**Background**

A maker of free-standing mineral-cast bathtubs moves each tub by hand between casting, finishing and packing. The tubs are heavy, smooth and easily marked. It needs a floor-mounted, air-balanced column manipulator with a vacuum gripper, so that one operator can lift, carry, turn and set down a tub.

**Goals**

- Rated load 200 kg at 3 m from the column's centre, with stations all round it.
- Lift a tub from the floor until its underside is 1,000 mm up.
- Take tubs up to 1,700 mm long and 600 mm high, 720 to 1,000 mm wide where they are held, with curved sides that lean outward by 0 to 30°.
- Raising or lowering a balanced load by hand takes no more than 150 N.
- When parked, it stays put against a sideways push of 100 N anywhere on gripper or tub.
- The grip holds twice the rated load (EN 13155), warns of low vacuum, and keeps the tub for five minutes after the air supply fails.

**Constraints**

- Plant air only: 5 to 7 bar, clean and dry, through a G1/2 connection, at most 1,600 Nl/min. There is no electricity at the stations.
- The hall has grinding dust and wash water. Clear height is 4.2 m, and nothing may hang from the roof.
- It is bolted to a reinforced concrete floor, on no more than 1.1 × 1.1 m.
- Total mass is below 1,000 kg without the tub.
- 40 machines a year, at a works cost of about 20,000 euros each.
- The machine's builder is a steel fabrication and machining shop. It stocks tube, bar and plate in inch sizes, and has no budget for patterns or moulds.

# The design

## What the tub asks of the machine

The tub weighs 200 × 9.81 = 1,962 N. I estimate the gripper at 225 kg, the outer arm with its swivel at 76, the elbow at 38 and the links at 80. With the arm straight out, the column feels about 15 kN m. That moment, more than the lift itself, sizes the structure.

## Design decisions

**1. A parallelogram arm on a column.** A rope balancer is cheaper, but the tub's centre lies 505 mm from the point where the gripper hangs. On a rope, the gripper would tip whenever a tub was taken up or released. A carriage on a mast stays level, but a 600 mm carriage would load its guides with 15 / 0.6 = 25 kN, and its cylinder would need over a metre of stroke. Two parallel links, 1,180 mm long and pinned 180 mm apart, keep the elbow upright using only pivots. They swing from 24° below level to 42° above, which gives 1,270 mm of lift.

**2. Reach and height.** Links 1,180, elbow 204 and outer arm 1,650 add up to 3,034 mm. The outer arm sits on top of the elbow, and its stops let it fold 83° to either side. It then drops to the swivel. Its highest point is about 3.8 m. Nuts on the stop rod can limit the lift under a lower ceiling. With a single stop peg under the arm, the elbow would fold 143°. At level the swivel would then come within 995 mm of the column's centre, and the gripper could crush a hand there unless it was turned in line with the arm. A tub 1,000 mm wide sweeps √(1,355² + 500²) = 1,444 mm round the swivel, and the base plate's corners lie 654 mm out. Two pegs, 60° to either side of the arm, keep the swivel 2,209 mm away at the bottom of the lift. That leaves 110 mm, room for a hand, at any swivel angle; higher up, the slim column leaves more. The price is reach close in: at level, the swivel works from 2,279 mm outward.

**3. Two lift cylinders.** In a parallelogram only the link's length counts as lever: 539 kg × 9.81 × 1.18 m, plus half the links' weight, is about 6.7 kN m. One upper cylinder would need a bore of 209, and its lever alone strays 2.2 % either way from the load's, about 125 N at the hand. With 20 N of seal friction, that leaves only 5 N to spare in the 150 N. So an upper cylinder of bore 185 pulls on a 285 mm lever, and a lower one of bore 153 pushes on 115 mm. At 8 bar they give 7.7 kN m, and about 7 bar balances the full load. Their levers shrink almost as the load's does: the mismatch is 1.5 % either way, or about 85 N.

**4. A booster.** On 5 bar the cylinders give only 4.8 kN m. To lift on plant air alone, both bores would have to grow by 18 %, and the lower cylinder's end plates from 160 to about 190 mm, wider than the 177 mm inside the lower link. A booster therefore fills a 5 l receiver to 9 bar, with a safety valve at 10.

**5. Column.** The tube is 292.1 × 4.76, S355. Its section modulus is 304,000 mm³, so 15 kN m gives 49 MPa. It leans 3 mrad at the top, which is 9 mm at full reach; a 200 mm tube of that wall would sag about three times as much. The hand hole removes 696 mm² of wall, and its welded ring puts back 2 × 12.7 × 30 = 762 mm². Four tapered gussets lead the moment into a 940 mm square plate on eight M16 resin anchors. The moment puts about 8 kN on the worst anchor.

**6. Links that forgive welding.** The elbow's moment, 8.6 kN m, becomes 48 kN in each link when level and 64 kN at the top. Each end has two sealed spherical roller bearings on a 35 mm pin, which bends at up to 32 kN × 23.4 mm / 4,209 mm³ = 178 MPa. These bearings align themselves, so small welding errors don't bind them. One millimetre of difference between the links' lengths would lean the elbow by 0.32° and let the outer arm drift. Eccentric bushes on the lower pin correct 2 mm each way.

**7. Hold the tub by its long sides.** Cups on the tub's floor would meet the waste hole and touch the visible surface. Two jaws reach along the sides instead. At 60 % vacuum a 256 mm cup presses with 2.5 kN. With a friction of 0.5, four cups would carry twice the load, but only down to a friction of 0.39. Six carry 7.6 kN, and keep the factor of two down to 0.26. The jaws tilt from −5° to 35°. The outer cups swing and pivot to follow the curve.

**8. One cylinder for both jaws.** A bore-63 cylinder pulls the near jaw with 1.7 kN at 6 bar. Two racks and a pinion move the far jaw equally, so the tub stays centred. Each jaw's half of the tub hangs 1.1 m from the rails. The rails are 136 mm apart and take 981 × 1.1 / 0.136 = 7.9 kN each from each jaw, over two blocks.

**9. Welded plate and tube.** At 40 a year and this cost, cast heads and elbows would need patterns that the budget excludes. Both lift cylinders also use the same rod, rod end, guide and pivot bearing.

## Forces at each axis

- **Slew, by hand:** taper roller bearings 180 mm apart take 83 kN each. The 100 mm 42CrMo4 spindle bends at 153 MPa.
- **Elbow, by hand:** 7.5 kN m gives 45 kN on each bearing and about 190 MPa in the 75 mm spindle. The arm tube, 114 × 102 × 6.35, sees about 90 MPa.
- **Swivel, by hand:** 4.2 kN hangs on a lock nut. The 13 mm cross bolt would carry it alone at 16 MPa.
- **Jaw tilt:** the tub puts 520 N m on each 40 mm pin, and half the closing force another 450 N m at right angles. With the jaw's own weight, that is about 130 MPa at the pin's fillet.
- **Brakes:** spring-applied 3 kN calipers hold slew, elbow and swivel, and need air to release.

## How the pieces are made

- **Frames, brackets, flanges and brake discs:** laser-cut S235 and S355; tubes are sawn and notched. Link seats and pin bores are machined after welding, so these pieces are cut with stock there, though drawn finished.
- **Head uprights and lower link:** 6.35 mm plate, bent to channels. The lower cylinder nests in the link's open side.
- **Spindles, link pins and swivel shaft:** turned 42CrMo4, with ground seats.
- **Slew hub and elbow housing:** turned from thick tube; seats are ground after welding.
- **Rail plate:** both rail seats are milled in one setting after welding, so the rails lie parallel.
- **Lift cylinders:** honed aluminium tube between turned caps, held by tie rods. At 10 bar the upper wall sees 34 MPa.
- **Bought:** bearings, seals, calipers, rails, racks, pinion, jaw cylinder, cups, valves and air unions.

## Air lines through the turning joints

The main 12 mm line enters through the hand hole cover, passes a rotary union and rises through the slew spindle to the cabinet. Gripper air and a multi-tube of pilots follow the lower link, pass the elbow spindle's 30 mm bore and run inside the outer arm to a six-port union. Hose loops reach both jaws when wide open. Valves in the lift cylinders' ports trap their air if a hose bursts. An air fuse in each vent checks the arm if the load slips off.

## Assembly and service

1. Anchor and level the column.
2. Build the slewing bearing on the bench; bolt it on, then the head.
3. Pin in the lower cylinder, links, stop rod and upper cylinder.
4. Pin on the elbow and lower the outer arm into it; fit nut, brake and cover.
5. Hang the air cabinet; fit swivel and yoke.
6. Build the gripper on the bench, pin it in the yoke and level it with two screws.
7. Run hoses, test for leaks, set the elbow plumb, set the balance pressures and proof-load to 125 %.

The hand hole gives access to the lower union. Slew and elbow bearings have grease nipples.

## Check against the brief

- **200 kg:** lift and static strength are met: 7.7 kN m against 6.7, and the stresses worked out above reach 190 MPa in 42CrMo4 and 90 in S355, which yield at 500 or more and 355. When the arm rests on its stop rod, the stop pin, also of 42CrMo4, bends at 32 kN × 8 mm / 785 mm³ = 326 MPa. Fatigue isn't shown, above all at the arm's weld to the elbow spindle; proof load to be tested.
- **3 m reach:** met with the tub turned outward. Its centre, 505 mm beyond the swivel, then reaches 3,539 mm at level, 3,437 at the bottom and 3,236 at the top. The swivel itself reaches 3,034, 2,932 and 2,731 mm, so a tub held across the arm misses 3 m at both ends of the lift. This is the price of swinging links. If the buyer needs 3 m there too, the swivel must reach √(3,000² − 505²) = 2,957 mm at the top, so the outer arm must grow by 226 mm, which loads elbow and column more.
- **All round:** met; slewing is endless.
- **Underside at 1,000 mm:** met, about 1,150 with a 600 mm high tub.
- **Tub sizes:** met. The jaws close to 648 mm at 30° of lean and open to 1,250. A square-ended 1,700 mm tub clears the pinion guard by 35 mm, and its screw heads by about 32.
- **Hand force 150 N:** about 85 N plus 20 N of seal friction; to be tested. The 45 N left allow regulator and relay an error of 0.045 × 1.18 / 0.96 = 0.055 bar, which their data must show.
- **Parked, 100 N:** met with dry discs; the slew brake is the weakest, at 122 N on the tub's far end. The discs lie open to wash water, and need covers if wetting costs over 18 % of their grip; to be tested.
- **Twice the load:** met at a friction of 0.5, missed on wet tubs until a pull test shows otherwise. At 0.2, usual for wet smooth surfaces, six cups hold 15.2 × 0.2 = 3.0 kN, only 1.5 times the load, so the cups have ribbed lips, which must show 0.26 there. If they don't, 3.92 / (0.2 × 2.53) = 7.7 cups are needed, so at least four on each jaw.
- **Low-vacuum warning:** met while there is air: below 60 % a switch for each jaw sounds the whistle, and each jaw has a gauge. When the supply fails, the whistle shares the receiver's air with the ejectors, so it needs a reservoir of its own, which isn't in the model yet.
- **Five minutes without supply:** to be tested.
- **Air:** 5 to 7 bar, G1/2 and no electricity are met. Flow is estimated at 1,400 Nl/min, to be tested.
- **Dust and water:** missed at the jaw rails and the racks, which lie open apart from a guard at the pinion. The arm's rolling bearings are sealed, and rubber rings, glued to the eyes, keep grit out of the lift cylinders' rod ends; to be tested in use. Bellows over the rails and a guard over the racks must keep the dirt out; the folded bellows must cost each jaw less than (1,250 − 1,000) / 2 = 125 mm of opening and (720 − 648) / 2 = 36 mm of closing. A fixed guard can reach only to the closed jaws' flanges, 440 mm from the middle, but the open jaws carry the racks out to 715 mm, so part of the guard must travel with them.
- **Height 4.2 m:** met, 3.8 m; nothing hangs from the roof.
- **Floor 1.1 m:** met, 0.94 m.
- **Mass:** estimated at 800 to 900 kg; to be weighed.
- **Cost:** not costed; parts and shop hours have yet to be priced. Stock sections, weldments and shared cylinder parts serve it.

Weak spots: the lift has no friction brake, so trapped air alone holds its height. A leak could sink a tub onto someone, so the upper cylinder needs a spring-applied rod lock for at least 1.25 × 6.7 / 0.285 = 29 kN, which covers the proof load, and room for it. At the top of the lift only 75 mm of the rod is bare, so barrel, rod and eye have to be laid out anew around the lock. The gripper outweighs its load.

## What comes next

The model that follows has no rod lock on the lift, no covers over the jaw rails and racks, and no longer arm; all five points below hold up its release.

1. Choose the lock and fit it in.
2. Pull-test wet tubs.
3. Draw the covers over the jaw rails and racks.
4. Ask the buyer about reach across the arm.
5. Work out fatigue and cost, and give the whistle its own air.

design.py (build123d, millimetres) builds the pieces and their assembly, and ends with product, the parts list, where each made piece names the folder of its shop programs. Its other words: bodies: what moves as one, the first standing still; joins: how the copies of a body hold; joints: a tree, each at 0 in the pose drawn; stops: copies that meet at the end of a range; loops: pins that close a linkage; couples: gears, screws, belts and cables; cables: drawn only; order: each copy with the way it comes from, and how far; show: about six seconds of the product at work; stands: false if it is held, hung or bolted down; mounted: what a wall, door or bench holds; carries: the load of its use; yearly: how many are made in a year; spec: the ratings, loads, sizes and flows of such a product; drives: what moves each axis; tools: tool points with their payload. Part 1 of 6:

FILE: design.py
"""Air-balanced column manipulator with a two-jaw vacuum gripper for bathtubs, rated 200 kg at 3 m."""

from collections import defaultdict, namedtuple
from contextlib import contextmanager
from functools import cache
from math import acos, asin, atan2, ceil, cos, degrees, hypot, pi, radians, sin, sqrt, tan

from build123d import *


# ================================================================ sizes

T1, T2, T3, T5, T6, T8, T10, T13, T16, T19, T25 = 1.52, 2.28, 3.04, 4.76, 6.35, 7.94, 9.53, 12.7, 15.88, 19.05, 25.4
CLEAR = {5: 5.5, 6: 6.6, 8: 9, 10: 11, 12: 13.5, 16: 17.5, 20: 22}
G12, G12_PITCH, G12_CORE = 20.955, 1.814, 19.05  # pipe thread G1/2, ISO 228
CORE = {5: 4.2, 6: 5, 8: 6.8, 10: 8.5, 12: 10.3, 16: 14, 20: 18.5}
FINE = {20: 1.5}  # the pitch of rod ends to ISO 12240-4, and of all that screws to them
GROUND_OFF = 0.3  # from the face of a plate that must be flat
WELD_GAP, RUNNING_PLAY, RIVET_NUT_D, RIVET_NUT_HEAD = 0.2, 0.05, 7, 0.5
CUP_GRIP, RING_GRIP, BUSH_GRIP = 0.05, 0.03, 0.065  # press fits: P7, N7, and bushes in H7
CONE_PLAY, SHOULDER_R, GREASE_RING_T = 0.02, 1.5, 0.4  # the load turns with the spindles, so their cones slide on, g6

BASE_ANGLE, SLEW, LIFT, ELBOW_ANGLE, SWIVEL_ANGLE, LEVELLING = -9, 223, 11.5, 75, 62, 1.5
LIFT_LOW, LIFT_HIGH = -24, 42  # links to the horizontal: 1270 of lift, which ends with the tool's foot 40 over the floor
JAW_CLOSE, JAW_OPEN = -45, 275
TILT, TILT_RANGE = 7, (-12, 28)
SWINGS, SWING_ENDS, ROCK, KNUCKLE = {"inner": 2, "outer": 5.5}, (-6, 14), 2, 10

# Pedestal
BASE_SIZE, BASE_TOP, ANCHOR_PITCH, ANCHOR_LENGTH = 940, 80, 425, 125
COLUMN_D, COLUMN_WALL, COLUMN_TOP, COLUMN_FLANGE_D = 292.1, 4.76, 1940, 322
GUSSET_REACH = 490
GUSSET_HEIGHT, GUSSET_TIP, GUSSET_WAIST, GUSSET_WAIST_Z, GUSSET_WAIST_R = 600, 6, 45, 310, 300
HAND_HOLE_Z, HAND_HOLE_D, HAND_HOLE_BORE, HAND_HOLE_LENGTH = 1620, 139.7, 114.3, 30
COLUMN_CIRCLE, COLUMN_FLANGE_T, HUB_FLANGE_T = 260, T25 - GROUND_OFF, T19 - GROUND_OFF

# Slewing bearing
Bearing = namedtuple("Bearing", "bore outside width")
SLEW_BEARING, SLEW_SEAL = Bearing(100, 150, 32), Bearing(120, 150, 12)  # 32020 X
HUB_D, HUB_TOP, HUB_FLANGE_D, DISC_FLANGE_D, DISC_CIRCLE = 203.2, 2126, 300, 256, 230
HUB_BORE, HUB_BOTTOM, STRAP_CIRCLE, HUB_NIPPLE_Z, NIPPLE_THREAD = 139.7, 1900, 176, 170, 8
SPINDLE_FLANGE_D, SPINDLE_FLANGE_T = 196, 32
HEAD_CIRCLE, SPINDLE_PILOT, THREAD_END = 150, 60, 28
SEAL_GAP = 2
UNION_D, UNION_LENGTH, UNION_NECK, UNION_PITCH = 56, 70, 12, 40
DISC_D, DISC_T, ELBOW_DISC_D, SWIVEL_DISC_D = 376, T8, 344, 174
CALIPER_FACE, CALIPER_PITCH, CALIPER_D = 50, 44, 70

# Head
FLOOR_Z, HEAD_HALF, HEAD_FRONT, HEAD_REAR, HEAD_REAR_TOP, HEAD_TOP = 2180, 165, 78, -108, -66, 3086
HEAD_LIP, HEAD_LIP_FOOT, BEND_R = 36, 72, 11
LINER_LOW = 2380
FLOOR_TOP = FLOOR_Z + T25
UPPER_Z, LINK_GAP = 2720, 180
LOWER_Z = UPPER_Z - LINK_GAP
PIN_D, PIN_PLAY, BOSS_D, FORK_HALF = 35, 0.01, 63.5, 110
PIN_WASHER_D, STRAP_W, STRAP_SCREW_Z, ADJUSTER_X, ADJUSTER = 55, 56, 65, 44, 19.05
ECCENTRIC, ECCENTRIC_D, ECCENTRIC_COLLAR, STRAP_LIFT = 3, 47.6, 57.15, T13
CHAIN_AT = (-30, 2238)
RETAINER, RETAINER_PITCH = 74, 54
TIE_X, TIE_Z, TIE_D = -42, 2905, 25.4
CABINET, CABINET_Z = (170, 260, 375), 2225
CABINET_X = HEAD_REAR - 4 - T6
CABINET_BOLTS = [(y, z) for y in (-105, 105) for z in (25, 350)]
VALVE_ROWS = (300, 215, 130)
VALVES = [(name, y, VALVE_ROWS[row]) for name, y, row in (
    ("Brake valve", -95, 0), ("Tool regulator", -38, 0), ("Balance regulator", 35, 0), ("Balance regulator", 95, 0), ("Air manifold", 0, 1),
    ("Pressure selector", -82, 2), ("Lift valve", -12, 2), ("Relay valve", 65, 2))]
VALVE_PITCH, CABINET_PORT_Z, BUSH_HOLE, GROMMET_HOLE = 56, 35, 30, 18
FILTER_AT, RECEIVER_AT, RESERVOIR_AT = (-95, 235), (-85, 205), (-38, 100)
BOOSTER_AT, BOOSTER_SIZE, BOOSTER_H, BOOSTER_PITCH = (-105, -80), 96, 300, 70

# Parallelogram
LINK = 1180
LINK_BEARING, SHIM_T = Bearing(PIN_D, 72, 28), 3  # BS2-2207-2RS
CROSS_D, UPPER_CROSS_D, CROSS_BORE, CROSS_HALF = 88.9, 101.6, 63.5, FORK_HALF - SHIM_T
SHIM_D, DISTANCE_HALF, DISTANCE_COLLAR_D, DISTANCE_COLLAR_W = 44.45, CROSS_HALF - LINK_BEARING.width, 60.325, 30
UPPER_D, UPPER_START = 107.95, 26
UPPER_WALL = 9.53
CHANNEL_W, CHANNEL_H = 190, 76
SLEEVE_ENDS, SLEEVE_AT, SLEEVE_CLIPS, HOSE_SLEEVE_D = (190, 1020), (62, 66), (230, 590, 950), 40
HORN_HALF, HORN_PIN_D, EYE_W, LOWER_HORN_FOOT = 27, 20, 25, (-115, -24)
STOP_ARM, STOP_Y, STOP_EYE_W, STOP_EYE_LENGTH, STOP_ROD_LENGTH, STOP_NUT_DROP = 140, 120, 16, 77, 400, 129
STOP_PIN_D, STOP_PIN_HOLE, STOP_ROD_GRIP = 44.45, 44.5, 28
TRUNNION_X, TRUNNION_Z, TRUNNION_D, TRUNNION_FLATS, TRUNNION_NOSE, TRUNNION_PIN_D = 130, 2477, 50.8, 38, 18, 35
BRACKET_FRONT, BRACKET_H = 162, 82

# Lift cylinders: pivot height, rod eye along and across its link, pivot to rear plate, barrel, end plate, tie rods
LiftCylinder = namedtuple("LiftCylinder", "pivot_z link_z eye start d length plate ties")
UPPER_CYLINDER = LiftCylinder(3005, UPPER_Z, (900, 235), 62, 190.5, 440, 190, 148)
LOWER_CYLINDER = LiftCylinder(2425, LOWER_Z, (910, -105), 135, 158.75, 372, 160, 128)
BARREL_WALL, END_LIP, END_DEPTH, PISTON_T, PORT_R = 3.175, 3, 13, 32, 52
LEAD_IN, LEAD_IN_ANGLE = 2.5, 20  # for the seals, to ISO 3601-2
NOSE_D, NOSE_LENGTH, ROD_D = 65, 64, 28.575
ROD_LENGTH, ROD_SEAT, EYE_REACH = 528, 4, 50
GLAND_D, GUIDE_LENGTH, ROD_SEAL_T, GLAND_MOUTH, GLAND_LIP, GLAND_LAND = 38.1, 31.75, 8, 33.5, 3, 4.5
LUG_BEARING, LUG_R, PORT_VALVE_LENGTH = Bearing(PIN_D, 55, 21), 42, 50  # NA 4907-2RS
PISTON_SEAL_W, PISTON_SEAL_DEPTH, SEAL_STEP = 7, 5, 0.5  # a stepped groove, since PTFE barely stretches
PISTON_RECESS, BONDED_SEAL_T, PISTON_SEAL_Z, BAND_Z, BAND_W, BAND_T, STROKE_BUFFER_T = 8, 1.5, 8, 22, 10, 2.5, 13
SPACER_D, SPACER_WALL = 47.625, 5.8
CORD, GROOVE_DEPTH, GROOVE_W = 4, 3.5, 5.3  # O-rings

# Elbow; heights from its upper pin
ELBOW_NOSE, CHEEK_FRONT, CHEEK_REAR, CHEEK_TOP = 204, 69, -61, 121
ELBOW_BEARING, ELBOW_SEAL = Bearing(75, 115, 25), Bearing(85, 115, 13)  # 32015 X
HOUSING_D, HOUSING_BORE, HOUSING_BOTTOM, WEB_Y = 139.7, 104.775, -85, 50
ELBOW_DISC_Z, ELBOW_CALIPER_ANGLE = 129, -76
ELBOW_DISC_CIRCLE, HOSE_BORE, HOSE_ROOM, STANDOFF, ELBOW_NIPPLE_Z = 99, 30, 88, 18, 66
COVER_FRONT, COVER_HALF, COVER_FACE_HALF, COVER_CORNER, COVER_REAR = HOUSING_D / 2 + STANDOFF + T1, 88, 58, 30, -92
COVER_LOW_FRONT, COVER_TAIL = -120, (-125, -228)
COVER_SCREW_Z = (-68, 102)
STOP_SCREWS, CHEEK_HOLES, CHEEK_SCREW, LUG_SCREW = [(-34, 84), (14, 90)], [(48, -30), (-10, -82)], (54, -86), (-116, -98)
STOP_TOP, TAIL_R, TAIL_ANGLE = 152, 216, -156
PEG_R, PEG_ANGLE, PEG_D, PEG_LOW, BUFFER_D, BUFFER_H = 275, 60, 31.75, 124, 60, 40

# Terminal arm; heights from the elbow's upper pin
NECK, KNEE, NECK_Z, NECK_SLOPE = 1650, 1218, 235, 45
NECK_W, NECK_H, NECK_WALL, NECK_HUB_D, DROP_D, DROP_WALL = 101.6, 114.3, 6.35, 114.3, 101.6, 4.76
NECK_FLANGE_Z, NECK_FLANGE_D, NECK_CIRCLE = -513, 156, 135

# Swivel; heights from the underside of the terminal arm's flange
ADAPTER_T, SWIVEL_FLANGE_D, SWIVEL_FLANGE_T, SWIVEL_D, SWIVEL_LENGTH, SWIVEL_CIRCLE = 17, 136, 18, 98, 140, 118
SWIVEL_BOTTOM = -ADAPTER_T - SWIVEL_LENGTH
SWIVEL_BEARING, SWIVEL_SEAL = Bearing(40, 80, 18), Bearing(50, 70, 10)  # 7208 B
SWIVEL_SEAT_Z, SWIVEL_SPACER, SWIVEL_DISC_CIRCLE, UNION_EAR_R = -127, 54, 83, 39
SWIVEL_NUT_Z = SWIVEL_SEAT_Z + 2 * SWIVEL_BEARING.width + SWIVEL_SPACER
COLLAR_H, SHAFT_D, SLEEVE_D, SLEEVE_TOP, YOKE_TOP, CROSS_BOLT_Z = 48, 60, 63.5, -197, -267, -222
SLEEVE_BORE, SHAFT_BORE, SHAFT_OUTLET_D, SHAFT_OUTLET_Z, CROSS_BOLT_D = 45, 20, 18, -153, 13
SWIVEL_NUT_H, SWIVEL_PITCH, KEY_HOLE_ANGLE, HOOD_D, HOOD_ROOM, SWIVEL_UNION_D, SWIVEL_UNION_H = 11, 1.5, 105, 50, 24, 66, 110
PIVOT_Z, YOKE_PIN_D, YOKE_HALF, JACK_X, SWIVEL_CALIPER_ANGLE = -362, 20, 58, 76, 50
KEEPER_PITCH, KEEPER_ANGLE = 40, 122

# C-frame; sizes from the levelling pivot
FRAME, BEAM_NOSE, NOSE_CUT, POST_X, POST_BOTTOM = 101.6, -128, 40, 721, -1262
FRAME_WALL = 4.76  # of beam, post and cross beam; the mitre is welded through
POST_FRONT, POST_BACK = POST_X - FRAME / 2, POST_X + FRAME / 2
FOOT_X, FOOT_HALF, FOOT_H, FOOT_W = 436, 225, 73, 57
BOX_X, BOX_SIZE, BOX_FEET, BOX_BOLT_Y = 358, (402, 310, 125), (-58, 122), 85
BOX_Z = FRAME / 2 + T6
BOX_OUTLET_X = 160
BOX_PLUGS = [(-109, 86), (55, 68), (83, 68), (114, 58), (144, 58)]
KNOCK_OUTS, BOX_TOP_HOLES = [(0, 50, 27), (-23, 21, 22), (23, 21, 22)], [(-7, 113), (7, 113)]
GAUGES_Y, WHISTLE_Y, GAUGE_Z = (60, 120), 0, 85
POST_CLIP_X, GLAND_Y, GLAND_Z = POST_BACK - 18, 25, 22
POST_PORT, POST_INLET_Z, POST_OUTLET_Z, RAM_HOSE_Z = 50, -126, -1140, -950
LOGIC_X, LOGIC_Z, LOGIC_SIZE, LOGIC_EARS = 790, -86, (130, 240, 226), (-86, 86)

# Jaw slide
JAW_Z, CROSS_BEAM, CROSS_BEAM_HALF, LIGHT_WALL = -1072, 82.55, 600, 3.175
CROSS_BEAM_X = POST_FRONT - T10 - CROSS_BEAM / 2
RAIL_X, RAIL_Z, RAIL_PLATE_HALF = CROSS_BEAM_X - CROSS_BEAM / 2 - T10, 68, 85
RAIL_W, RAIL_H, RAIL_PITCH, BLOCK_H, BLOCK_LENGTH, BLOCK_PITCH = 28, 26, 80, 45, 98, (40, 40)  # size 30 profile rail, ISO 12090
BLOCK_SPACING, RAIL_LAND, CARRIAGE_T = 114, T13 - T10, T13 - GROUND_OFF
RAIL_HOLES = [RAIL_PITCH * k for k in range(-7, 8)]
CARRIAGE_Y, CARRIAGE_W, CARRIAGE_HALF, JAW, JAW_WALL, JAW_Y, CAP_PITCH = -217, 176, 112, 76.2, 4.76, -562, 50
CARRIAGE_X = RAIL_X - BLOCK_H - CARRIAGE_T - JAW / 2
FLANGE_X, FLANGE_Y, FLANGE_SIZE, FLANGE_BOLTS = CARRIAGE_X - JAW / 2 - T13, -550, (130, 138), (90, 108)
MODULE, TEETH, RACK_W, RACK_ENDS, RACK_SCREWS = 2, 46, 20, (-440, 300), (-425, -395, -365, -335)
PITCH_R = MODULE * TEETH / 2
RACK_X = CARRIAGE_X - JAW / 2 - T6
ROLLER_D, ROLLER_W, PINION_POST_D, GUARD_POST_D = 16, 11, 38.1, 15.875
ROLLER_Z = PITCH_R - MODULE + RACK_W + RUNNING_PLAY + ROLLER_D / 2
RACK_SCREW_Z, PINION_PIN_D, GUARD_X, GUARD_HALF, GUARD_POST_Y = PITCH_R + 10.5, 20, 380, 150, 65
RAM_X, RAM_Z, RAM_REAR, RAM_FRONT, RAM_EYE_Y, RAM_SIZE, RAM_BOLTS = 598, 137, 105, -430, -565, 75, 56.5  # ISO 15552, bore 63
RAM_PIN_D, RAM_EYE_W, RAM_LUGS = 31.75, 21, (-28, 28)

# Jaws; sizes from the tilt axis, y toward the tub
TILT_Y, INDEX_X, INDEX_T, QUADRANT_X, TILT_HUB_LENGTH = -490, -3, T16, -24, 80
TILT_PIN_D, TILT_FILLET, TILT_HUB_BORE = 40, 2.5, 44
CLAMP_AT = (JAW_Y - TILT_Y, 117)
CLAMP_FLATS, CLAMP_BOLT_LENGTH, CLAMP_SHANK, CLAMP_THREAD, LINING_T = 8.6, 64, 20, 24, 1.5
CLAMP_HOLE = (10.3, CLAMP_FLATS + 0.3)  # it keeps the clamp bolt from turning
ARM, ARM_Y, ARM_END = 57.15, -80, -627
CUPS_X, CUP_PITCH, CUP_DEPTH, CUP_D, CUP_PLATE_D = -557, 295, 70, 256, 188
CUP_STEM, ELBOW_AXIS, ELBOW_PORT = 42, 9, 20
HINGE_AT, SWING_PIN_D, HOLDER_H, HOLDER_TAIL, LEVER_X = (122, 57), 12, 31.75, 16, 113
TAIL_AT, ROD_PIN_AT, SMALL_EYE_W = (24, -22), (100, -52), 16
HOLDER_STOP_LENGTH, HOLDER_STOP_SCREWS = 44, (62, 84)

# Handle
CLAMP_ZS, CLAMP_BOLTS, HANDLE_TOP, HANDLE_BOTTOM, HANDLE_Y = (-306, -866), (120, 62), -310, -1298, 222
HANDLE_X, HANDLE_BAR, HANDLE_TUBE, HANDLE_WALL, GRIP_D = 843, 19.05, 25.4, 2, 32
BOW_KNEE, BOW_SPLAY, BOW_REACH, BOW_R, BOW_SEAT = 252, 42, 97, 40, 9.5
STATIONS = {"Lift": (-419, 120), "Brake": (-775, 74), "Grip": (-1070, 120)}  # middle and height of each button box
STATION_PITCH, REGULATOR_X, REGULATOR_Y, REGULATOR_Z, REGULATOR_SCREWS = 50, 13, -70, -72, (-14, 14)
LUG_SCREWS, GRIP_FOOT_SCREWS = [(0, -16), (0, -34)], [(0, 0), (-7, -32)]

# The tub: height, half length, half width
TUB_X, TUB_WALL, TUB_FULLNESS = -505, 14, 2.7
TUB_ROWS = [(-1458, 628, 256), (-1295, 710, 325), (-880, 817, 376)]

# 42CrMo4 is bought quenched and tempered
S235, S355, CRMO, SHAFTING = "mild steel S235", "structural steel S355", "alloy steel 42CrMo4", "hardened shaft steel"
ALUMINIUM, STAINLESS = "aluminium 6061-T6", "stainless steel 304"
ORANGE, SLATE, ZINC, STEEL, SATIN = "#f4560f paint", "#22292f paint", "zinc steel", "steel", "aluminium"
BLACK, LIGHT_GREY, RUBBER, BRUSHED = "black plastic", "#cfd2d6 plastic", "black rubber", "#9a9794 stainless steel"


# ================================================================ geometry that follows from the sizes

def polar(r, angle):
    return r * cos(radians(angle)), r * sin(radians(angle))


def circle(d, count, first=0):
    return [polar(d / 2, first + 360 * k / count) for k in range(count)]


def grid(w, h):
    return [(x * w / 2, y * h / 2) for x in (-1, 1) for y in (-1, 1)]


def swung(point, angle):
    x, y = polar(1, angle)
    return point[0] * x - point[1] * y, point[0] * y + point[1] * x


def line_of(cylinder, lift):
    """Length from pivot to rod eye, and angle to the horizontal, with the links at that angle."""
    x, z = swung(cylinder.eye, lift)
    z += cylinder.link_z - cylinder.pivot_z
    return hypot(x, z), degrees(atan2(z, x))


def stop_line(lift):
    """Length and angle of the stop rod from its trunnion to its eye."""
    x, z = polar(STOP_ARM, lift)
    x, z = x - TRUNNION_X, z + UPPER_Z - TRUNNION_Z
    return hypot(x, z), degrees(atan2(z, x))


def bore_of(cylinder):
    """The tube is honed to the next whole size."""
    return ceil(cylinder.d - 2 * BARREL_WALL)


def swing_line(swing):
    """Length and angle of a swing cylinder from its tail to its rod eye."""
    x, y = (hinge + arm - tail for hinge, arm, tail in zip(HINGE_AT, swung(ROD_PIN_AT, swing), TAIL_AT))
    return hypot(x, y), degrees(atan2(y, x))


def band_seat(cylinder):
    return bore_of(cylinder) - 0.1 - 2 * BAND_T


def seat_depth(bearing, seal):
    return bearing.width + SEAL_GAP + seal.width


CLAMP_R, CLAMP_ANGLE = hypot(*CLAMP_AT), degrees(atan2(CLAMP_AT[1], CLAMP_AT[0])) - TILT
ELBOW_LIMIT = 180 - degrees(asin((FORK_HALF + 2 * T13 + BUFFER_D / 2) / PEG_R)) - PEG_ANGLE
PEGS_AT = [polar(PEG_R, side * PEG_ANGLE) for side in (1, -1)]
STOP_BAR_Z = NECK_Z - NECK_H / 2 - T10
SLOPE_LENGTH = (NECK - KNEE) / cos(radians(NECK_SLOPE))
DROP_Z = NECK_Z - (NECK - KNEE) * tan(radians(NECK_SLOPE))
DROP_LENGTH = DROP_Z + (NECK_H / 2 - T3) / cos(radians(NECK_SLOPE)) - NECK_FLANGE_Z - T13
NECK_START = sqrt((NECK_HUB_D / 2 + WELD_GAP) ** 2 - (NECK_W / 2 - NECK_WALL) ** 2)
SLOPE_END = SLOPE_LENGTH - sqrt((DROP_D / 2 + WELD_GAP) ** 2 - (NECK_W / 2 - NECK_WALL) ** 2) / cos(radians(NECK_SLOPE))
SLOPE_NOTCHES = {1: SLOPE_LENGTH - NECK_H / 2, -1: SLOPE_LENGTH + NECK_H / 2 - NECK_WALL - 1.5}
SLOPE_ELLIPSE = ((DROP_D / 2 + WELD_GAP) / cos(radians(NECK_SLOPE)), DROP_D / 2 + WELD_GAP)
NOTCH_DEPTH = 2 * NECK_WALL + 1
HOLDER_STOP_X = LEVER_X - swung((HOLDER_TAIL, -T25 / 2), KNUCKLE)[0]
COVER_SLOPE = degrees(atan2(COVER_LOW_FRONT - COVER_TAIL[1], COVER_FRONT - 2 * T1 - COVER_TAIL[0]))
GRIP_AT = (BOW_REACH * sin(radians(BOW_SPLAY)), BOW_KNEE + BOW_REACH * cos(radians(BOW_SPLAY)))
CALIPER_POST = SWIVEL_BOTTOM - DISC_T / 2 - CALIPER_FACE - YOKE_TOP
JAW_CLIPS, ARM_CLIP_X, DISTRIBUTOR_X = (130, 325), -165, -408
POST_CLIP_Z, BEAM_CLIP_X, STILE_CLIP_Z = -124, 700, -601


# ================================================================ features

X, Y, Z = Vector(1, 0, 0), Vector(0, 1, 0), Vector(0, 0, 1)
UP = (Align.CENTER, Align.CENTER, Align.MIN)


def outline(*corners, mode=Mode.ADD, chamfers=False):
    """Adds a polygon to the open sketch; a third number rounds that corner, or chamfers it. A negative one always rounds it."""
    spans = []
    for k, corner in enumerate(corners):
        here, size = Vector(corner[:2]), corner[2] if len(corner) > 2 else 0
        bevel, size = chamfers and size > 0, abs(size)
        back, on = ((Vector(corners[(k + s) % len(corners)][:2]) - here).normalized() for s in (-1, 1))
        half = radians(back.get_angle(on)) / 2
        cut = size if bevel else size / tan(half)
        spans.append((here + back * cut, here + (back + on).normalized() * (size / sin(half) - size) if size else None, here + on * cut, bevel))
    edges = []
    for (start, middle, end, bevel), following in zip(spans, spans[1:] + spans[:1]):
        if middle is not None:
            edges.append(Edge.make_line(start, end) if bevel else Edge.make_three_point_arc(start, middle, end))
        if (following[0] - end).length > 1e-6:
            edges.append(Edge.make_line(end, following[0]))
    add(Face(Wire(edges)), mode=mode)


def symmetric(*corners):
    """The corners of a right half, and their images in the Y axis."""
    return [*corners, *[(-c[0], *c[1:]) for c in reversed(corners) if c[0]]]


def profile(*corners):
    """Adds half the section of a round piece, as (diameter, height, chamfer); a negative chamfer is a fillet."""
    outline(*[(c[0] / 2, *c[1:]) for c in corners], chamfers=True)


def strip(t, r, *corners):
    """Adds the section of bent sheet, which lies to the left of the line through the corners."""
    points = [Vector(c) for c in corners]
    ways = [(b - a).normalized() for a, b in zip(points, points[1:])]
    right, left = [], []
    for point, before, after in zip(points, ways[:1] + ways, ways + ways[-1:]):
        inner = point + Z.cross(before + after) * (t / (1 + before.dot(after)))
        turn = before.cross(after).Z
        radii = (0, 0) if abs(turn) < 1e-9 else (r + t, r) if turn > 0 else (r, r + t)
        right.append((point.X, point.Y, radii[0]))
        left.append((inner.X, inner.Y, radii[1]))
    outline(*right, *reversed(left))


def holes(d, *points):
    """Cuts round holes from the open sketch."""
    with Locations(*points):
        Circle(d / 2, mode=Mode.SUBTRACT)


def peg(d, length, way, *points, mode=Mode.ADD):
    """Adds cylinders to the open part, from the points along way."""
    with Locations(*[Plane(point, z_dir=way) for point in points]):
        Cylinder(d / 2, length, align=UP, mode=mode)


def drill(d, depth, way, *points):
    peg(d, depth, way, *points, mode=Mode.SUBTRACT)


def tap(d, depth, way, *points):
    """Blind tapped holes, drilled three pitches deeper than their thread."""
    drill(d, depth, way, *points)
    drill(CORE[d], depth + round(3 * (d - CORE[d])), way, *points)


def grease_hole(wall, way, point):
    """Tapped M6 for a nipple, and drilled on through the wall."""
    drill(6, NIPPLE_THREAD, way, point)
    drill(CORE[6], wall + 2, way, point)


def block(x, y, z, mode=Mode.ADD):
    """Adds a box to the open part, given by its three spans."""
    with Locations(tuple(sum(span) / 2 for span in (x, y, z))):
        Box(*(abs(span[1] - span[0]) for span in (x, y, z)), mode=mode)


def ring(d, bore, length, edge=0):
    """A turned or sawn ring, standing on z = 0."""
    with BuildPart() as part:
        with BuildSketch(Plane.XZ):
            profile((bore, 0, edge), (d, 0, edge), (d, length, edge), (bore, length, edge))
        revolve(axis=Axis.Z)
    return part.part


def disc(d, t, *patterns):
    """A round plate with patterns of holes, each (diameter, points)."""
    with BuildPart() as part:
        with BuildSketch():
            Circle(d / 2)
            for size, points in patterns:
                holes(size, *points)
        extrude(amount=t / 2, both=True)
    return part.part


def rectangle(w, h, t, r, *patterns):
    """A rectangular plate with patterns of holes."""
    with BuildPart() as part:
        with BuildSketch():
            outline((-w / 2, -h / 2, r), (w / 2, -h / 2, r), (w / 2, h / 2, r), (-w / 2, h / 2, r))
            for size, points in patterns:
                holes(size, *points)
        extrude(amount=t / 2, both=True)
    return part.part


def box_section(w, h, wall):
    """Adds the section of a hollow steel profile to the open sketch."""
    RectangleRounded(w, h, 2 * wall)
    RectangleRounded(w - 2 * wall, h - 2 * wall, wall, mode=Mode.SUBTRACT)


def square_tube(size, wall, length):
    with BuildPart() as part:
        with BuildSketch():
            box_section(size, size, wall)
        extrude(amount=length)
    return part.part


def mitre(z, angle, keep):
    """Saws the open part through (0, 0, z); the cut rises by the angle toward +x."""
    split(bisect_by=Plane((0, 0, z), z_dir=(-sin(radians(angle)), 0, cos(radians(angle)))), keep=keep)


CENTRE = [(0, 0)]
PIECES = {}


def made(name, material, finish):
    """Enters a piece that the shop makes."""
    def enter(build):
        PIECES[name] = {"folder": name.lower().replace(" ", "_"), "material": material, "finish": finish}
        return cache(build)
    return enter


def bought(name, catalogue, finish, grams, material="steel", **more):
    """Enters a piece that is bought."""
    def enter(build):
        PIECES[name] = {"bought": catalogue, "finish": finish, "material": material, "grams": grams, **more}
        return cache(build)
    return enter


def thread(d, start, way, length, pitch=None, male=False):
    pitch = pitch or {5: 0.8, 6: 1, 8: 1.25, 10: 1.5, 12: 1.75, 16: 2, G12: G12_PITCH, **FINE}[d]
    return {"male": male, "d": d, "pitch": pitch, "from": list(start), "to": list(Vector(start) + way * length)}


def tapped(d, depth, way, *points):
    return [thread(d, point, way, depth) for point in points]


def threads(name, *rows):
    """The threads of a made piece that take other made pieces, or fine and pipe threads."""
    PIECES[name]["threads"] = list(rows)


# ================================================================ pedestal and slewing bearing

ANCHORS = [(x * ANCHOR_PITCH, y * ANCHOR_PITCH) for x in (-1, 0, 1) for y in (-1, 0, 1) if x or y]
COLUMN_BOLTS, HEAD_BOLTS, DISC_BOLTS = circle(COLUMN_CIRCLE, 8, 30), circle(HEAD_CIRCLE, 8, 22.5), circle(DISC_CIRCLE, 3, 67.5)
HAND_HOLE_BOLTS, HAND_HOLE_FACE = circle((HAND_HOLE_D + HAND_HOLE_BORE) / 2, 4, 45), COLUMN_D / 2 + 5
HUB_LENGTH = HUB_TOP - HUB_BOTTOM
SLEW_SHOULDER = HUB_LENGTH - SEAL_GAP - SLEW_SEAL.width
UNION_DROP = THREAD_END + UNION_NECK + UNION_LENGTH


@made("Base plate", S235, SLATE)
def make_base_plate():
    return rectangle(BASE_SIZE, BASE_SIZE, T25, 25, (CLEAR[16], ANCHORS), (COLUMN_D - 40, CENTRE))


@made("Column", S355, SLATE)
def make_column():
    with BuildPart() as part:
        with BuildSketch():
            Circle(COLUMN_D / 2)
            holes(COLUMN_D - 2 * COLUMN_WALL, *CENTRE)
        extrude(amount=COLUMN_TOP - COLUMN_FLANGE_T - BASE_TOP)
        drill(HAND_HOLE_D + 2 * WELD_GAP, HAND_HOLE_LENGTH, -Y, (0, COLUMN_D / 2, HAND_HOLE_Z))  # to reach the rotary union
    return part.part


@made("Hand hole ring", S355, SLATE)
def make_hand_hole_ring():
    with BuildPart() as part:
        add(ring(HAND_HOLE_D, HAND_HOLE_BORE, HAND_HOLE_LENGTH, 1))
        tap(6, 14, -Z, *[(x, y, HAND_HOLE_LENGTH) for x, y in HAND_HOLE_BOLTS])
    return part.part


@made("Hand hole cover", S235, SLATE)
def make_hand_hole_cover():  # it carries the air inlet
    return disc(HAND_HOLE_D + 8, T10, (CLEAR[6], HAND_HOLE_BOLTS), (G12, CENTRE))


@made("Column gusset", S235, SLATE)
def make_column_gusset():
    """It runs out in a long taper, which spreads its thrust along the column's wall."""
    root = COLUMN_D / 2
    with BuildPart() as part:
        with BuildSketch():
            outline((root + 18, 0), (GUSSET_REACH, 0), (GUSSET_REACH, 25, 10), (root + GUSSET_WAIST, GUSSET_WAIST_Z, GUSSET_WAIST_R),
                    (root + GUSSET_TIP, GUSSET_HEIGHT), (root, GUSSET_HEIGHT), (root, 18))
        extrude(amount=T10 / 2, both=True)
    return part.part


@made("Column flange", S235, SLATE)
def make_column_flange():
    """Its bore clears the weld under the hub's flange; the two meet on ground faces without paint."""
    return disc(COLUMN_FLANGE_D, COLUMN_FLANGE_T, (224, CENTRE), (16, COLUMN_BOLTS))


@made("Slew hub", S355, ORANGE)
def make_slew_hub():
    seat, top_seat = SLEW_BEARING.outside - CUP_GRIP, HUB_LENGTH - seat_depth(SLEW_BEARING, SLEW_SEAL)
    with BuildPart() as part:
        with BuildSketch(Plane.XZ):
            profile((seat, 0, 1), (HUB_D, 0, 1), (HUB_D, HUB_LENGTH, 1), (seat, HUB_LENGTH, 1), (seat, top_seat), (HUB_BORE, top_seat),
                    (HUB_BORE, SLEW_BEARING.width), (seat, SLEW_BEARING.width))
        revolve(axis=Axis.Z)
        grease_hole((HUB_D - HUB_BORE) / 2, -Y, (0, HUB_D / 2, HUB_NIPPLE_Z))
        tap(8, 16, Z, *[(x, y, 0) for x, y in circle(STRAP_CIRCLE, 2)])
    return part.part


@made("Hub flange", S355, ORANGE)
def make_hub_flange():
    return disc(HUB_FLANGE_D, HUB_FLANGE_T, (HUB_D + 2 * WELD_GAP, CENTRE), (CLEAR[16], COLUMN_BOLTS))


@made("Disc flange", S355, ORANGE)
def make_disc_flange():
    return disc(DISC_FLANGE_D, T6, (HUB_D + 2 * WELD_GAP, CENTRE), (CLEAR[8], DISC_BOLTS), (18, COLUMN_BOLTS))


@made("Slew brake disc", S355, ZINC)
def make_slew_brake_disc():
    """The outer holes let a driver reach the column's screws."""
    return disc(DISC_D, DISC_T, (SLEW_BEARING.outside + 2, CENTRE), (8, DISC_BOLTS), (18, COLUMN_BOLTS))


@made("Slew spindle", CRMO, ORANGE)
def make_slew_spindle():
    """Its bore carries the air from the rotary union to the head."""
    seat, top = SLEW_BEARING.bore, FLOOR_Z - HUB_BOTTOM
    ground, under = seat - CONE_PLAY, top - SPINDLE_FLANGE_T
    with BuildPart() as part:
        with BuildSketch(Plane.XZ):
            profile((G12_CORE, -THREAD_END), (seat, -THREAD_END, 1.5), (seat, 1), (seat - 3, 1), (seat - 3, 5), (ground, 5),
                    (ground, SLEW_SHOULDER, -SHOULDER_R), (SLEW_SEAL.bore, SLEW_SHOULDER, 1), (SLEW_SEAL.bore, under), (SPINDLE_FLANGE_D, under, 1),
                    (SPINDLE_FLANGE_D, top, 1), (SPINDLE_PILOT, top), (SPINDLE_PILOT, top + T25, 1), (G12_CORE, top + T25))
        revolve(axis=Axis.Z)
        drill(G12, 18, Z, (0, 0, -THREAD_END))
        drill(G12, 18, -Z, (0, 0, top + T25))
        drill(16, SPINDLE_FLANGE_T, -Z, *[(x, y, top) for x, y in HEAD_BOLTS])
    return part.part


@made("Union strap", S235, ZINC)
def make_union_strap():  # keeps the rotary union's body from turning
    with BuildPart() as part:
        with BuildSketch(Plane.XZ):
            strip(T3, T3, (-100, -T3), (-72, -T3), (-72, -UNION_DROP - T3), (72, -UNION_DROP - T3), (72, -T3), (100, -T3))
        extrude(amount=20, both=True)
        drill(CLEAR[8], T3, -Z, *[(x, y, 0) for x, y in circle(STRAP_CIRCLE, 2)])
        drill(CLEAR[5], T3, -Z, *[(x, y, -UNION_DROP) for x, y in circle(UNION_PITCH, 2)])
        drill(22, T3, -Z, (0, 0, -UNION_DROP))
    return part.part


# ================================================================ head

HEAD_PINS = (LOWER_CYLINDER.pivot_z, LOWER_Z, UPPER_Z, UPPER_CYLINDER.pivot_z)
BOSS_HEIGHTS = [z - ECCENTRIC * (z == LOWER_Z) for z in HEAD_PINS]
VALVE_EARS = [(0, -64), (0, 64)]


@made("Head floor", S355, ORANGE)
def make_head_floor():
    front, rear, half, tongue = HEAD_FRONT + 10, CABINET_X - 8, HEAD_HALF + 5, -DISC_D / 2 - 28
    with BuildPart() as part:
        with BuildSketch():
            outline((front, -half, 8), (front, half, 8), (rear, half, 8), (rear, 46, 15), (tongue, 38, 12), (tongue, -38, 12), (rear, -46, 15), (rear, -half, 8))
            holes(SPINDLE_PILOT + 0.5, *CENTRE)
            holes(CLEAR[16], *HEAD_BOLTS)
            holes(CLEAR[8], *[(-DISC_D / 2, side * CALIPER_PITCH / 2) for side in (-1, 1)])
        extrude(amount=T25 / 2, both=True)
    return part.part


def upright():
    """A tapered channel; y is the height over the floor, and the web's outer face is z = 0."""
    top, shoulder = HEAD_TOP - FLOOR_TOP, UPPER_CYLINDER.pivot_z - FLOOR_TOP
    corner, lean = BEND_R + T6, hypot(1, (HEAD_REAR_TOP - HEAD_REAR) / shoulder)
    with BuildPart() as part:
        for inset, radius, mode in ((0, corner, Mode.ADD), (T6, BEND_R, Mode.SUBTRACT)):
            with BuildPart(mode=mode) as prism:
                with BuildSketch(Plane.XY.offset(inset)):
                    outline((HEAD_FRONT - inset, -50), (HEAD_FRONT - inset, shoulder + 50),
                            *[(HEAD_REAR + (HEAD_REAR_TOP - HEAD_REAR) * y / shoulder + inset * lean, y) for y in (shoulder + 50, -50)])
                extrude(amount=HEAD_LIP_FOOT + 10)
                fillet(prism.edges().group_by(Axis.Z)[0].sort_by(SortBy.LENGTH)[-2:], radius)
        with BuildSketch(Plane.YZ):
            outline((0, 0), (shoulder, 0), (shoulder, HEAD_LIP), (230, HEAD_LIP, 200), (0, HEAD_LIP_FOOT))
        extrude(amount=200, both=True, mode=Mode.INTERSECT)
        with BuildSketch():
            outline((HEAD_FRONT - corner, shoulder), (25, top, 20), (-20, top, 20), (HEAD_REAR_TOP + corner * lean, shoulder))
        extrude(amount=T6)
        for point, side in (((HEAD_REAR + corner * lean, 0, 0), Align.MAX), ((HEAD_REAR_TOP - 0.01, shoulder, 0), Align.MIN)):  # the leaning flange ends square
            with Locations(Location(point, (0, 0, -degrees(acos(1 / lean))))):
                Box(corner + 0.01, 10, 200, align=(side, side, Align.CENTER), mode=Mode.SUBTRACT)
        drill(PIN_D + 1, T6, Z, *[(0, z - FLOOR_TOP, 0) for z in HEAD_PINS])
        drill(ECCENTRIC_D + 1, T6, Z, (0, LOWER_Z - ECCENTRIC - FLOOR_TOP, 0))
        drill(6, T6, Z, (0, LOWER_Z + STRAP_SCREW_Z - FLOOR_TOP, 0))
    return part.part


@made("Near upright", S355, ORANGE)
def make_near_upright():
    with BuildPart() as part:
        add(upright())
        drill(6, T6, Z, *[(x, y + LOWER_CYLINDER.pivot_z - FLOOR_TOP, 0) for x, y in grid(RETAINER_PITCH, RETAINER_PITCH)])
        drill(6, T6, Z, *[(-x, y + UPPER_CYLINDER.pivot_z - FLOOR_TOP, 0) for x, y in VALVE_EARS], (CHAIN_AT[0], CHAIN_AT[1] - FLOOR_TOP, 0))
    return part.part


@made("Far upright", S355, ORANGE)
def make_far_upright():
    return mirror(upright(), Plane.YZ, mode=Mode.PRIVATE)


@made("Upright liner", S355, ORANGE)
def make_upright_liner():  # closes the channel to a box, and holds the bosses' inner ends
    shoulder, front = UPPER_CYLINDER.pivot_z, HEAD_FRONT - T6 - WELD_GAP
    rear = [(HEAD_REAR + (HEAD_REAR_TOP - HEAD_REAR) * (z - FLOOR_TOP) / (shoulder - FLOOR_TOP) + T6 + WELD_GAP, z) for z in (shoulder, LINER_LOW)]
    with BuildPart() as part:
        with BuildSketch():
            outline((front, LINER_LOW), (front, shoulder), (32, shoulder + 46, 20), (-28, shoulder + 46, 20), *rear)
            holes(BOSS_D + 2 * WELD_GAP, *[(0, z) for z in BOSS_HEIGHTS])
        extrude(amount=T6 / 2, both=True)
    return part.part


@made("Head boss", S355, ORANGE)
def make_head_boss():
    return ring(BOSS_D, PIN_D, HEAD_HALF - T6 - FORK_HALF, 1)


@made("Eccentric boss", S355, ORANGE)
def make_eccentric_boss():
    return ring(BOSS_D, ECCENTRIC_D, HEAD_HALF - T6 - FORK_HALF, 1)


def eccentric_blank():
    shank, collar = ECCENTRIC_D - 0.04, HEAD_HALF - FORK_HALF
    with BuildPart() as part:
        with BuildSketch(Plane.XZ):
            profile((0, 0), (shank, 0, 0.5), (shank, collar), (ECCENTRIC_COLLAR, collar), (ECCENTRIC_COLLAR, collar + STRAP_LIFT, 0.5), (0, collar + STRAP_LIFT))
        revolve(axis=Axis.Z)
    return part.part


@made("Eccentric bush", CRMO, "blackened steel")
def make_eccentric_bush():
    """Turned by a tommy bar, the pair shifts the lower link's pin 2 each way, which sets the elbow plumb within 0.65 degrees.

    It cannot turn back under load; the strap clamps its collar, and the two set screws lock it."""
    length = HEAD_HALF - FORK_HALF + STRAP_LIFT
    with BuildPart() as part:
        add(eccentric_blank())
        drill(PIN_D, length, Z, (ECCENTRIC, 0, 0))
        drill(8, 10, X, (-ECCENTRIC_COLLAR / 2, 0, length - STRAP_LIFT / 2))
    return part.part


@made("Head tie", S235, ORANGE)
def make_head_tie():
    return ring(TIE_D, TIE_D - 2 * LIGHT_WALL, 2 * (HEAD_HALF - HEAD_LIP))


@made("Cabinet plate", S235, ORANGE)
def make_cabinet_plate():
    low = FLOOR_TOP - CABINET_Z
    with BuildPart() as part:
        with BuildSketch():
            outline(*symmetric((CABINET[1] / 2, low), (CABINET[1] / 2, CABINET[2], 10)))
            holes(6, *CABINET_BOLTS)
            holes(BUSH_HOLE, (0, CABINET_PORT_Z))
        extrude(amount=T6 / 2, both=True)
    return part.part


@made("Head lug", S235, ORANGE)
def make_head_lug():
    with BuildPart() as part:
        with BuildSketch():
            outline((0, -17), (68, -12, 10), (68, 12, 10), (0, 17))
            holes(CLEAR[8], (54, 0))
        extrude(amount=T6 / 2, both=True)
    return part.part


@made("Adjuster block", S235, ORANGE)
def make_adjuster_block():
    with BuildPart() as part:
        Box(ADJUSTER, ADJUSTER, 30)
        drill(8, ADJUSTER, X, (-ADJUSTER / 2, -3, 0))
    return part.part


def strap(t, low, *patterns):
    with BuildPart() as part:
        with BuildSketch():
            outline(*symmetric((STRAP_W / 2, low, 4), (STRAP_W / 2, LINK_GAP + 36, STRAP_W / 2 - 1)))
            holes(CLEAR[12], (0, LINK_GAP))
            holes(CLEAR[6], (0, STRAP_SCREW_Z))
            for size, points in patterns:
                holes(size, *points)
        extrude(amount=t / 2, both=True)
    return part.part


@made("Pivot strap", S235, ZINC)
def make_pivot_strap():
    """The lower hole leaves the pin's screw room to shift."""
    return strap(T6, -38, (16, CENTRE))


@made("Strap packer", S235, ZINC)
def make_strap_packer():  # as thick as the eccentric's collar
    return strap(STRAP_LIFT, ECCENTRIC_COLLAR / 2 + 4)


@made("Pin retainer", S235, "blackened steel")
def make_pin_retainer():
    return rectangle(RETAINER, RETAINER, T3, 10, (CLEAR[6], grid(RETAINER_PITCH, RETAINER_PITCH)), (CLEAR[12], CENTRE))


def pin(d, length, screw):
    """A pivot pin, tapped in both ends."""
    with BuildPart() as part:
        with BuildSketch(Plane.XZ):
            profile((0, 0), (d, 0, 1), (d, length, 1), (0, length))
        revolve(axis=Axis.Z)
        tap(screw, 2 * screw + 2, Z, (0, 0, 0))
        tap(screw, 2 * screw + 2, -Z, (0, 0, length))
    return part.part


@made("Head pin", CRMO, STEEL)
def make_head_pin():
    return pin(PIN_D - PIN_PLAY, 2 * HEAD_HALF, 12)


@made("Elbow pin", CRMO, STEEL)
def make_elbow_pin():
    return pin(PIN_D - PIN_PLAY, 2 * (FORK_HALF + T13), 12)


@made("Pin washer", S235, ZINC)
def make_pin_washer():
    return disc(PIN_WASHER_D, T5, (CLEAR[12], CENTRE))


@made("Bearing shim", S235, STEEL)
def make_bearing_shim():  # faced to suit the welded fork
    return ring(SHIM_D, PIN_D + 0.3, SHIM_T)


@made("Distance sleeve", S355, STEEL)
def make_distance_sleeve():
    """It takes the pin screws' pull from one inner ring to the other, past the rollers. Its collar holds it in line until the pin is in."""
    bore, collar = PIN_D + 1, DISTANCE_COLLAR_W / 2
    with BuildPart() as part:
        with BuildSketch(Plane.XZ):
            profile((bore, -DISTANCE_HALF, 0.5), (SHIM_D, -DISTANCE_HALF, 0.5), (SHIM_D, -collar, -1), (DISTANCE_COLLAR_D, -collar, 1),
                    (DISTANCE_COLLAR_D, collar, 1), (SHIM_D, collar, -1), (SHIM_D, DISTANCE_HALF, 0.5), (bore, DISTANCE_HALF, 0.5))
        revolve(axis=Axis.Z)
    return part.part


@made("Stop bracket", S355, ORANGE)
def make_stop_bracket():
    with BuildPart() as part:
        with BuildSketch():
            outline((HEAD_FRONT, -BRACKET_H / 2), (BRACKET_FRONT, -BRACKET_H / 2, 5), (BRACKET_FRONT, BRACKET_H / 2, 5), (HEAD_FRONT, BRACKET_H / 2))
            holes(TRUNNION_PIN_D, (TRUNNION_X, 0))
        extrude(amount=T25 / 2, both=True)
    return part.part


@made("Stop bracket face", S235, ORANGE)
def make_stop_bracket_face():
    with BuildPart() as part:
        with BuildSketch():
            outline((45, -BRACKET_H / 2, 5), (BRACKET_FRONT, -BRACKET_H / 2, 5), (BRACKET_FRONT, BRACKET_H / 2, 5), (45, BRACKET_H / 2, 5))
            holes(CLEAR[6], (TRUNNION_X - 12, 0), (TRUNNION_X + 12, 0))
        extrude(amount=T6 / 2, both=True)
    return part.part


TRUNNION_SHOULDER = HEAD_HALF - T25 - STOP_Y - 0.2


@made("Stop trunnion", CRMO, ORANGE)
def make_stop_trunnion():
    """The stop rod slides through it, and its nuts land on the flats."""
    shank, end = TRUNNION_PIN_D - 0.06, HEAD_HALF - STOP_Y - 0.5
    with BuildPart() as part:
        with BuildSketch(Plane.XZ):
            profile((0, -TRUNNION_NOSE), (TRUNNION_D, -TRUNNION_NOSE, 1), (TRUNNION_D, TRUNNION_SHOULDER, 1), (shank, TRUNNION_SHOULDER), (shank, end, 1), (0, end))
        revolve(axis=Axis.Z)
        for side in (-1, 1):
            block((side * TRUNNION_FLATS / 2, side * TRUNNION_D), (-TRUNNION_D, TRUNNION_D), (-TRUNNION_NOSE, TRUNNION_SHOULDER), Mode.SUBTRACT)
        drill(20.5, TRUNNION_D, X, (-TRUNNION_D / 2, 0, 0))
    return part.part


@made("Valve plate", ALUMINIUM, SATIN)
def make_valve_plate():
    with BuildPart() as part:
        with BuildSketch():
            outline(*symmetric((120, 10, 6), (120, CABINET[2] - 10, 6)))
            holes(CLEAR[6], *CABINET_BOLTS)
            holes(BUSH_HOLE, (0, CABINET_PORT_Z))
            holes(5, *[(y, z + side * VALVE_PITCH / 2) for _, y, z in VALVES for side in (-1, 1)])
        extrude(amount=T8 / 2, both=True)
    return part.part


# ================================================================ links

CROSS_NOTCH, UPPER_NOTCH = CROSS_D / 2 + WELD_GAP, UPPER_CROSS_D / 2 + WELD_GAP


def cross_tube(d):
    seat, depth, length = LINK_BEARING.outside - RING_GRIP, LINK_BEARING.width, 2 * CROSS_HALF
    with BuildPart() as part:
        with BuildSketch(Plane.XZ):
            profile((seat, 0, 1), (d, 0, 1), (d, length, 1), (seat, length, 1), (seat, length - depth), (CROSS_BORE, length - depth),
                    (CROSS_BORE, depth), (seat, depth))
        revolve(axis=Axis.Z)
    return part.part


@made("Cross tube", S355, ORANGE)
def make_cross_tube():
    return cross_tube(CROSS_D)

@made("Upper cross tube", S355, ORANGE)
def make_upper_cross_tube():
    """It is wider than the upper link's bore, so the saddle closes and is welded all round."""
    return cross_tube(UPPER_CROSS_D)


@made("Upper link", S355, ORANGE)
def make_upper_link():
    with BuildPart() as part:
        with BuildSketch(Plane.XY.offset(UPPER_START)):
            Circle(UPPER_D / 2)
            holes(UPPER_D - 2 * UPPER_WALL, *CENTRE)
        extrude(amount=LINK - 2 * UPPER_START)
        drill(2 * UPPER_NOTCH, 2 * UPPER_D, Y, (0, -UPPER_D, 0), (0, -UPPER_D, LINK))
        drill(STOP_PIN_HOLE, 2 * UPPER_D, Y, (0, -UPPER_D, STOP_ARM))
    return part.part


@made("Lower link", S355, ORANGE)
def make_lower_link():
    """A channel, open downward, in which the lower cylinder nests."""
    half, top, corner = CHANNEL_W / 2, CHANNEL_H / 2, BEND_R + T6
    start, web_start = (sqrt(CROSS_NOTCH ** 2 - z ** 2) for z in (top - corner, top - T6))
    with BuildPart() as part:
        with BuildSketch(Plane.YZ.offset(start)):
            strip(T6, BEND_R, (half, -top), (half, top), (-half, top), (-half, -top))
        extrude(amount=LINK - 2 * start)
        block((web_start, LINK - web_start), (corner - half, half - corner), (top - T6, top))
        drill(2 * CROSS_NOTCH, CHANNEL_W, Y, (0, -half, 0), (LINK, -half, 0))
        drill(CLEAR[6], CHANNEL_W, Y, *[(x, -half, -8) for x in (265, 650, 700, 870)])
        drill(6, T6, -Z, *[(x, SLEEVE_AT[0], top) for x in SLEEVE_CLIPS])
    return part.part


@made("Upper horn", S355, ORANGE)
def make_upper_horn():
    foot, top = sqrt((UPPER_D / 2) ** 2 - HORN_HALF ** 2), UPPER_CYLINDER.eye[1]
    with BuildPart() as part:
        with BuildSketch():
            outline((-133, foot), (-18, foot), (-14, 90, 60), (-46, 150, 55), (52, top - 5, 29), (5, top + 44, 29), (-112, top - 40, 175), (-133, 88, 150))
            holes(HORN_PIN_D, (0, top))
        extrude(amount=T10 / 2, both=True)
    return part.part


@made("Lower horn", S355, ORANGE)
def make_lower_horn():
    foot, low, (rear, front) = CHANNEL_H / 2 - T6, LOWER_CYLINDER.eye[1], LOWER_HORN_FOOT
    with BuildPart() as part:
        with BuildSketch():
            outline((rear, foot), (rear, -30, 80), (-62, low - 24, 70), (31, low - 34, 28), (31, low + 30, 28), (front, low + 38, 22), (front, foot))
            holes(HORN_PIN_D, (0, low))
        extrude(amount=T10 / 2, both=True)
    return part.part


@made("Horn rib", S355, ORANGE)
def make_horn_rib():  # leads the lower horns' thrust into the channel's flanges
    half, web = CHANNEL_W / 2 - T6 - WELD_GAP, CHANNEL_H / 2 - T6
    with BuildPart() as part:
        with BuildSketch():
            outline(*symmetric((half, web - 36), (half, web, BEND_R + 2)), chamfers=True)
        extrude(amount=T8 / 2, both=True)
    return part.part


@made("Horn pin", CRMO, STEEL)
def make_horn_pin():
    return pin(HORN_PIN_D - 0.03, 2 * (HORN_HALF + T10), 8)


@made("Horn spacer", S235, "blackened steel")
def make_horn_spacer():
    return ring(28.575, HORN_PIN_D + 0.5, HORN_HALF - EYE_W / 2 - 0.2)


@made("Small pin washer", S235, ZINC)
def make_small_pin_washer():
    return disc(30, T3, (CLEAR[8], CENTRE))


@made("Stop pin", CRMO, ORANGE)
def make_stop_pin():
    """It passes through both walls of the upper link; z = 0 lies on the link's axis."""
    shoulder, end = STOP_Y - STOP_EYE_W / 2, STOP_Y + STOP_EYE_W / 2 - 0.5
    with BuildPart() as part:
        with BuildSketch(Plane.XZ):
            profile((0, -UPPER_D / 2), (STOP_PIN_D, -UPPER_D / 2), (STOP_PIN_D, shoulder, 8), (HORN_PIN_D - 0.02, shoulder), (HORN_PIN_D - 0.02, end, 0.5), (0, end))
        revolve(axis=Axis.Z)
        tap(8, 16, -Z, (0, 0, end))
    return part.part


# ================================================================ lift cylinders, in two sizes

SEAL_GROOVE_END = GLAND_LIP + ROD_SEAL_T + 0.5


def barrel(c):
    bore = bore_of(c)
    mouth = bore + 2 * LEAD_IN * tan(radians(LEAD_IN_ANGLE))
    with BuildPart() as part:
        with BuildSketch(Plane.XZ):
            profile((mouth, 0), (c.d, 0), (c.d, c.length), (mouth, c.length), (bore, c.length - LEAD_IN), (bore, LEAD_IN))
        revolve(axis=Axis.Z)
    return part.part


def rear_plate(c):
    return rectangle(c.plate, c.plate, T13, 18, (CLEAR[12], grid(c.ties, c.ties)), (36, [(0, PORT_R)]))


def front_plate(c):
    with BuildPart() as part:
        add(rear_plate(c))
        drill(NOSE_D + 0.6, T13, Z, (0, 0, -T13 / 2))
        block((-18, 18), (0, PORT_R), (-T13, T13), Mode.SUBTRACT)
    return part.part


def grooved(d, middle, bottom, width=GROOVE_W):
    """The corners of a groove in a face of diameter d."""
    return (d, middle - width / 2), (bottom, middle - width / 2), (bottom, middle + width / 2), (d, middle + width / 2)


def end_cap(c, nose):
    """It plugs the barrel from z = 0 downward. The front one has the rod seal in a closed groove, and the guide is pressed in from behind."""
    d, top, clear = bore_of(c) - 0.15, END_LIP + NOSE_LENGTH, ROD_D + 1.425
    lip, groove, land = top - GLAND_LIP, top - SEAL_GROOVE_END, top - SEAL_GROOVE_END - GLAND_LAND
    inner = [(NOSE_D, END_LIP), (NOSE_D, top, 4), (GLAND_MOUTH, top, 0.5), (GLAND_MOUTH, lip), (GLAND_D, lip), (GLAND_D, groove), (clear, groove), (clear, land),
             (GLAND_D, land), (GLAND_D, land - GUIDE_LENGTH), (GLAND_D + 1, land - GUIDE_LENGTH - 1.5), (GLAND_D + 1, -END_DEPTH, 0.5)]
    with BuildPart() as part:
        with BuildSketch(Plane.XZ):
            profile((d, -END_DEPTH, 1), *grooved(d, -END_DEPTH / 2, bore_of(c) - 2 * GROOVE_DEPTH), (d, 0), (c.d, 0), (c.d, END_LIP),
                    *(inner if nose else [(0, END_LIP), (0, -END_DEPTH)]))
        revolve(axis=Axis.Z)
        drill(G12, END_LIP + END_DEPTH, -Z, (0, PORT_R, END_LIP))
    return part.part


def piston_z(c, depth):
    """Height on the piston of what lies so deep behind its loaded face."""
    return PISTON_T - depth if c is UPPER_CYLINDER else depth


def piston(c):
    """The seal goes over a low step from the loaded side, and the air holds it against the full shoulder."""
    d, seat, groove = bore_of(c) - 0.8, bore_of(c) - 2 * PISTON_SEAL_DEPTH, PISTON_SEAL_W + 0.5
    step_d, mouth, heel = seat + 2 * SEAL_STEP, PISTON_SEAL_Z - groove / 2, PISTON_SEAL_Z + groove / 2
    rim = [(step_d, 0, 1.5), (step_d, mouth), (seat, mouth), (seat, heel), (d, heel), *grooved(d, BAND_Z, band_seat(c), BAND_W), (d, PISTON_T, 1)]
    rim = [(corner[0], piston_z(c, corner[1]), *corner[2:]) for corner in rim]
    with BuildPart() as part:
        with BuildSketch(Plane.XZ):
            profile((16.5, PISTON_RECESS), (36, PISTON_RECESS), (36, 0), *(rim[::-1] if c is UPPER_CYLINDER else rim),
                    (ROD_D + 0.075, PISTON_T, 0.5), (ROD_D + 0.075, PISTON_T - ROD_SEAT), (16.5, PISTON_T - ROD_SEAT))
        revolve(axis=Axis.Z)
    return part.part


def cylinder_lug(c):
    with BuildPart() as part:
        with BuildSketch():
            outline((-LUG_R, -LUG_R, LUG_R - 1), (c.start, -LUG_R), (c.start, LUG_R), (-LUG_R, LUG_R, LUG_R - 1))
            holes(LUG_BEARING.outside - RING_GRIP, *CENTRE)
        extrude(amount=T19 / 2, both=True)
    return part.part


@made("Upper barrel", ALUMINIUM, SATIN)
def make_upper_barrel():
    return barrel(UPPER_CYLINDER)


@made("Lower barrel", ALUMINIUM, SATIN)
def make_lower_barrel():
    return barrel(LOWER_CYLINDER)


@made("Upper rear plate", S355, ZINC)
def make_upper_rear_plate():
    return rear_plate(UPPER_CYLINDER)


@made("Lower rear plate", S355, ZINC)
def make_lower_rear_plate():
    return rear_plate(LOWER_CYLINDER)


@made("Upper front plate", S355, ZINC)
def make_upper_front_plate():
    return front_plate(UPPER_CYLINDER)
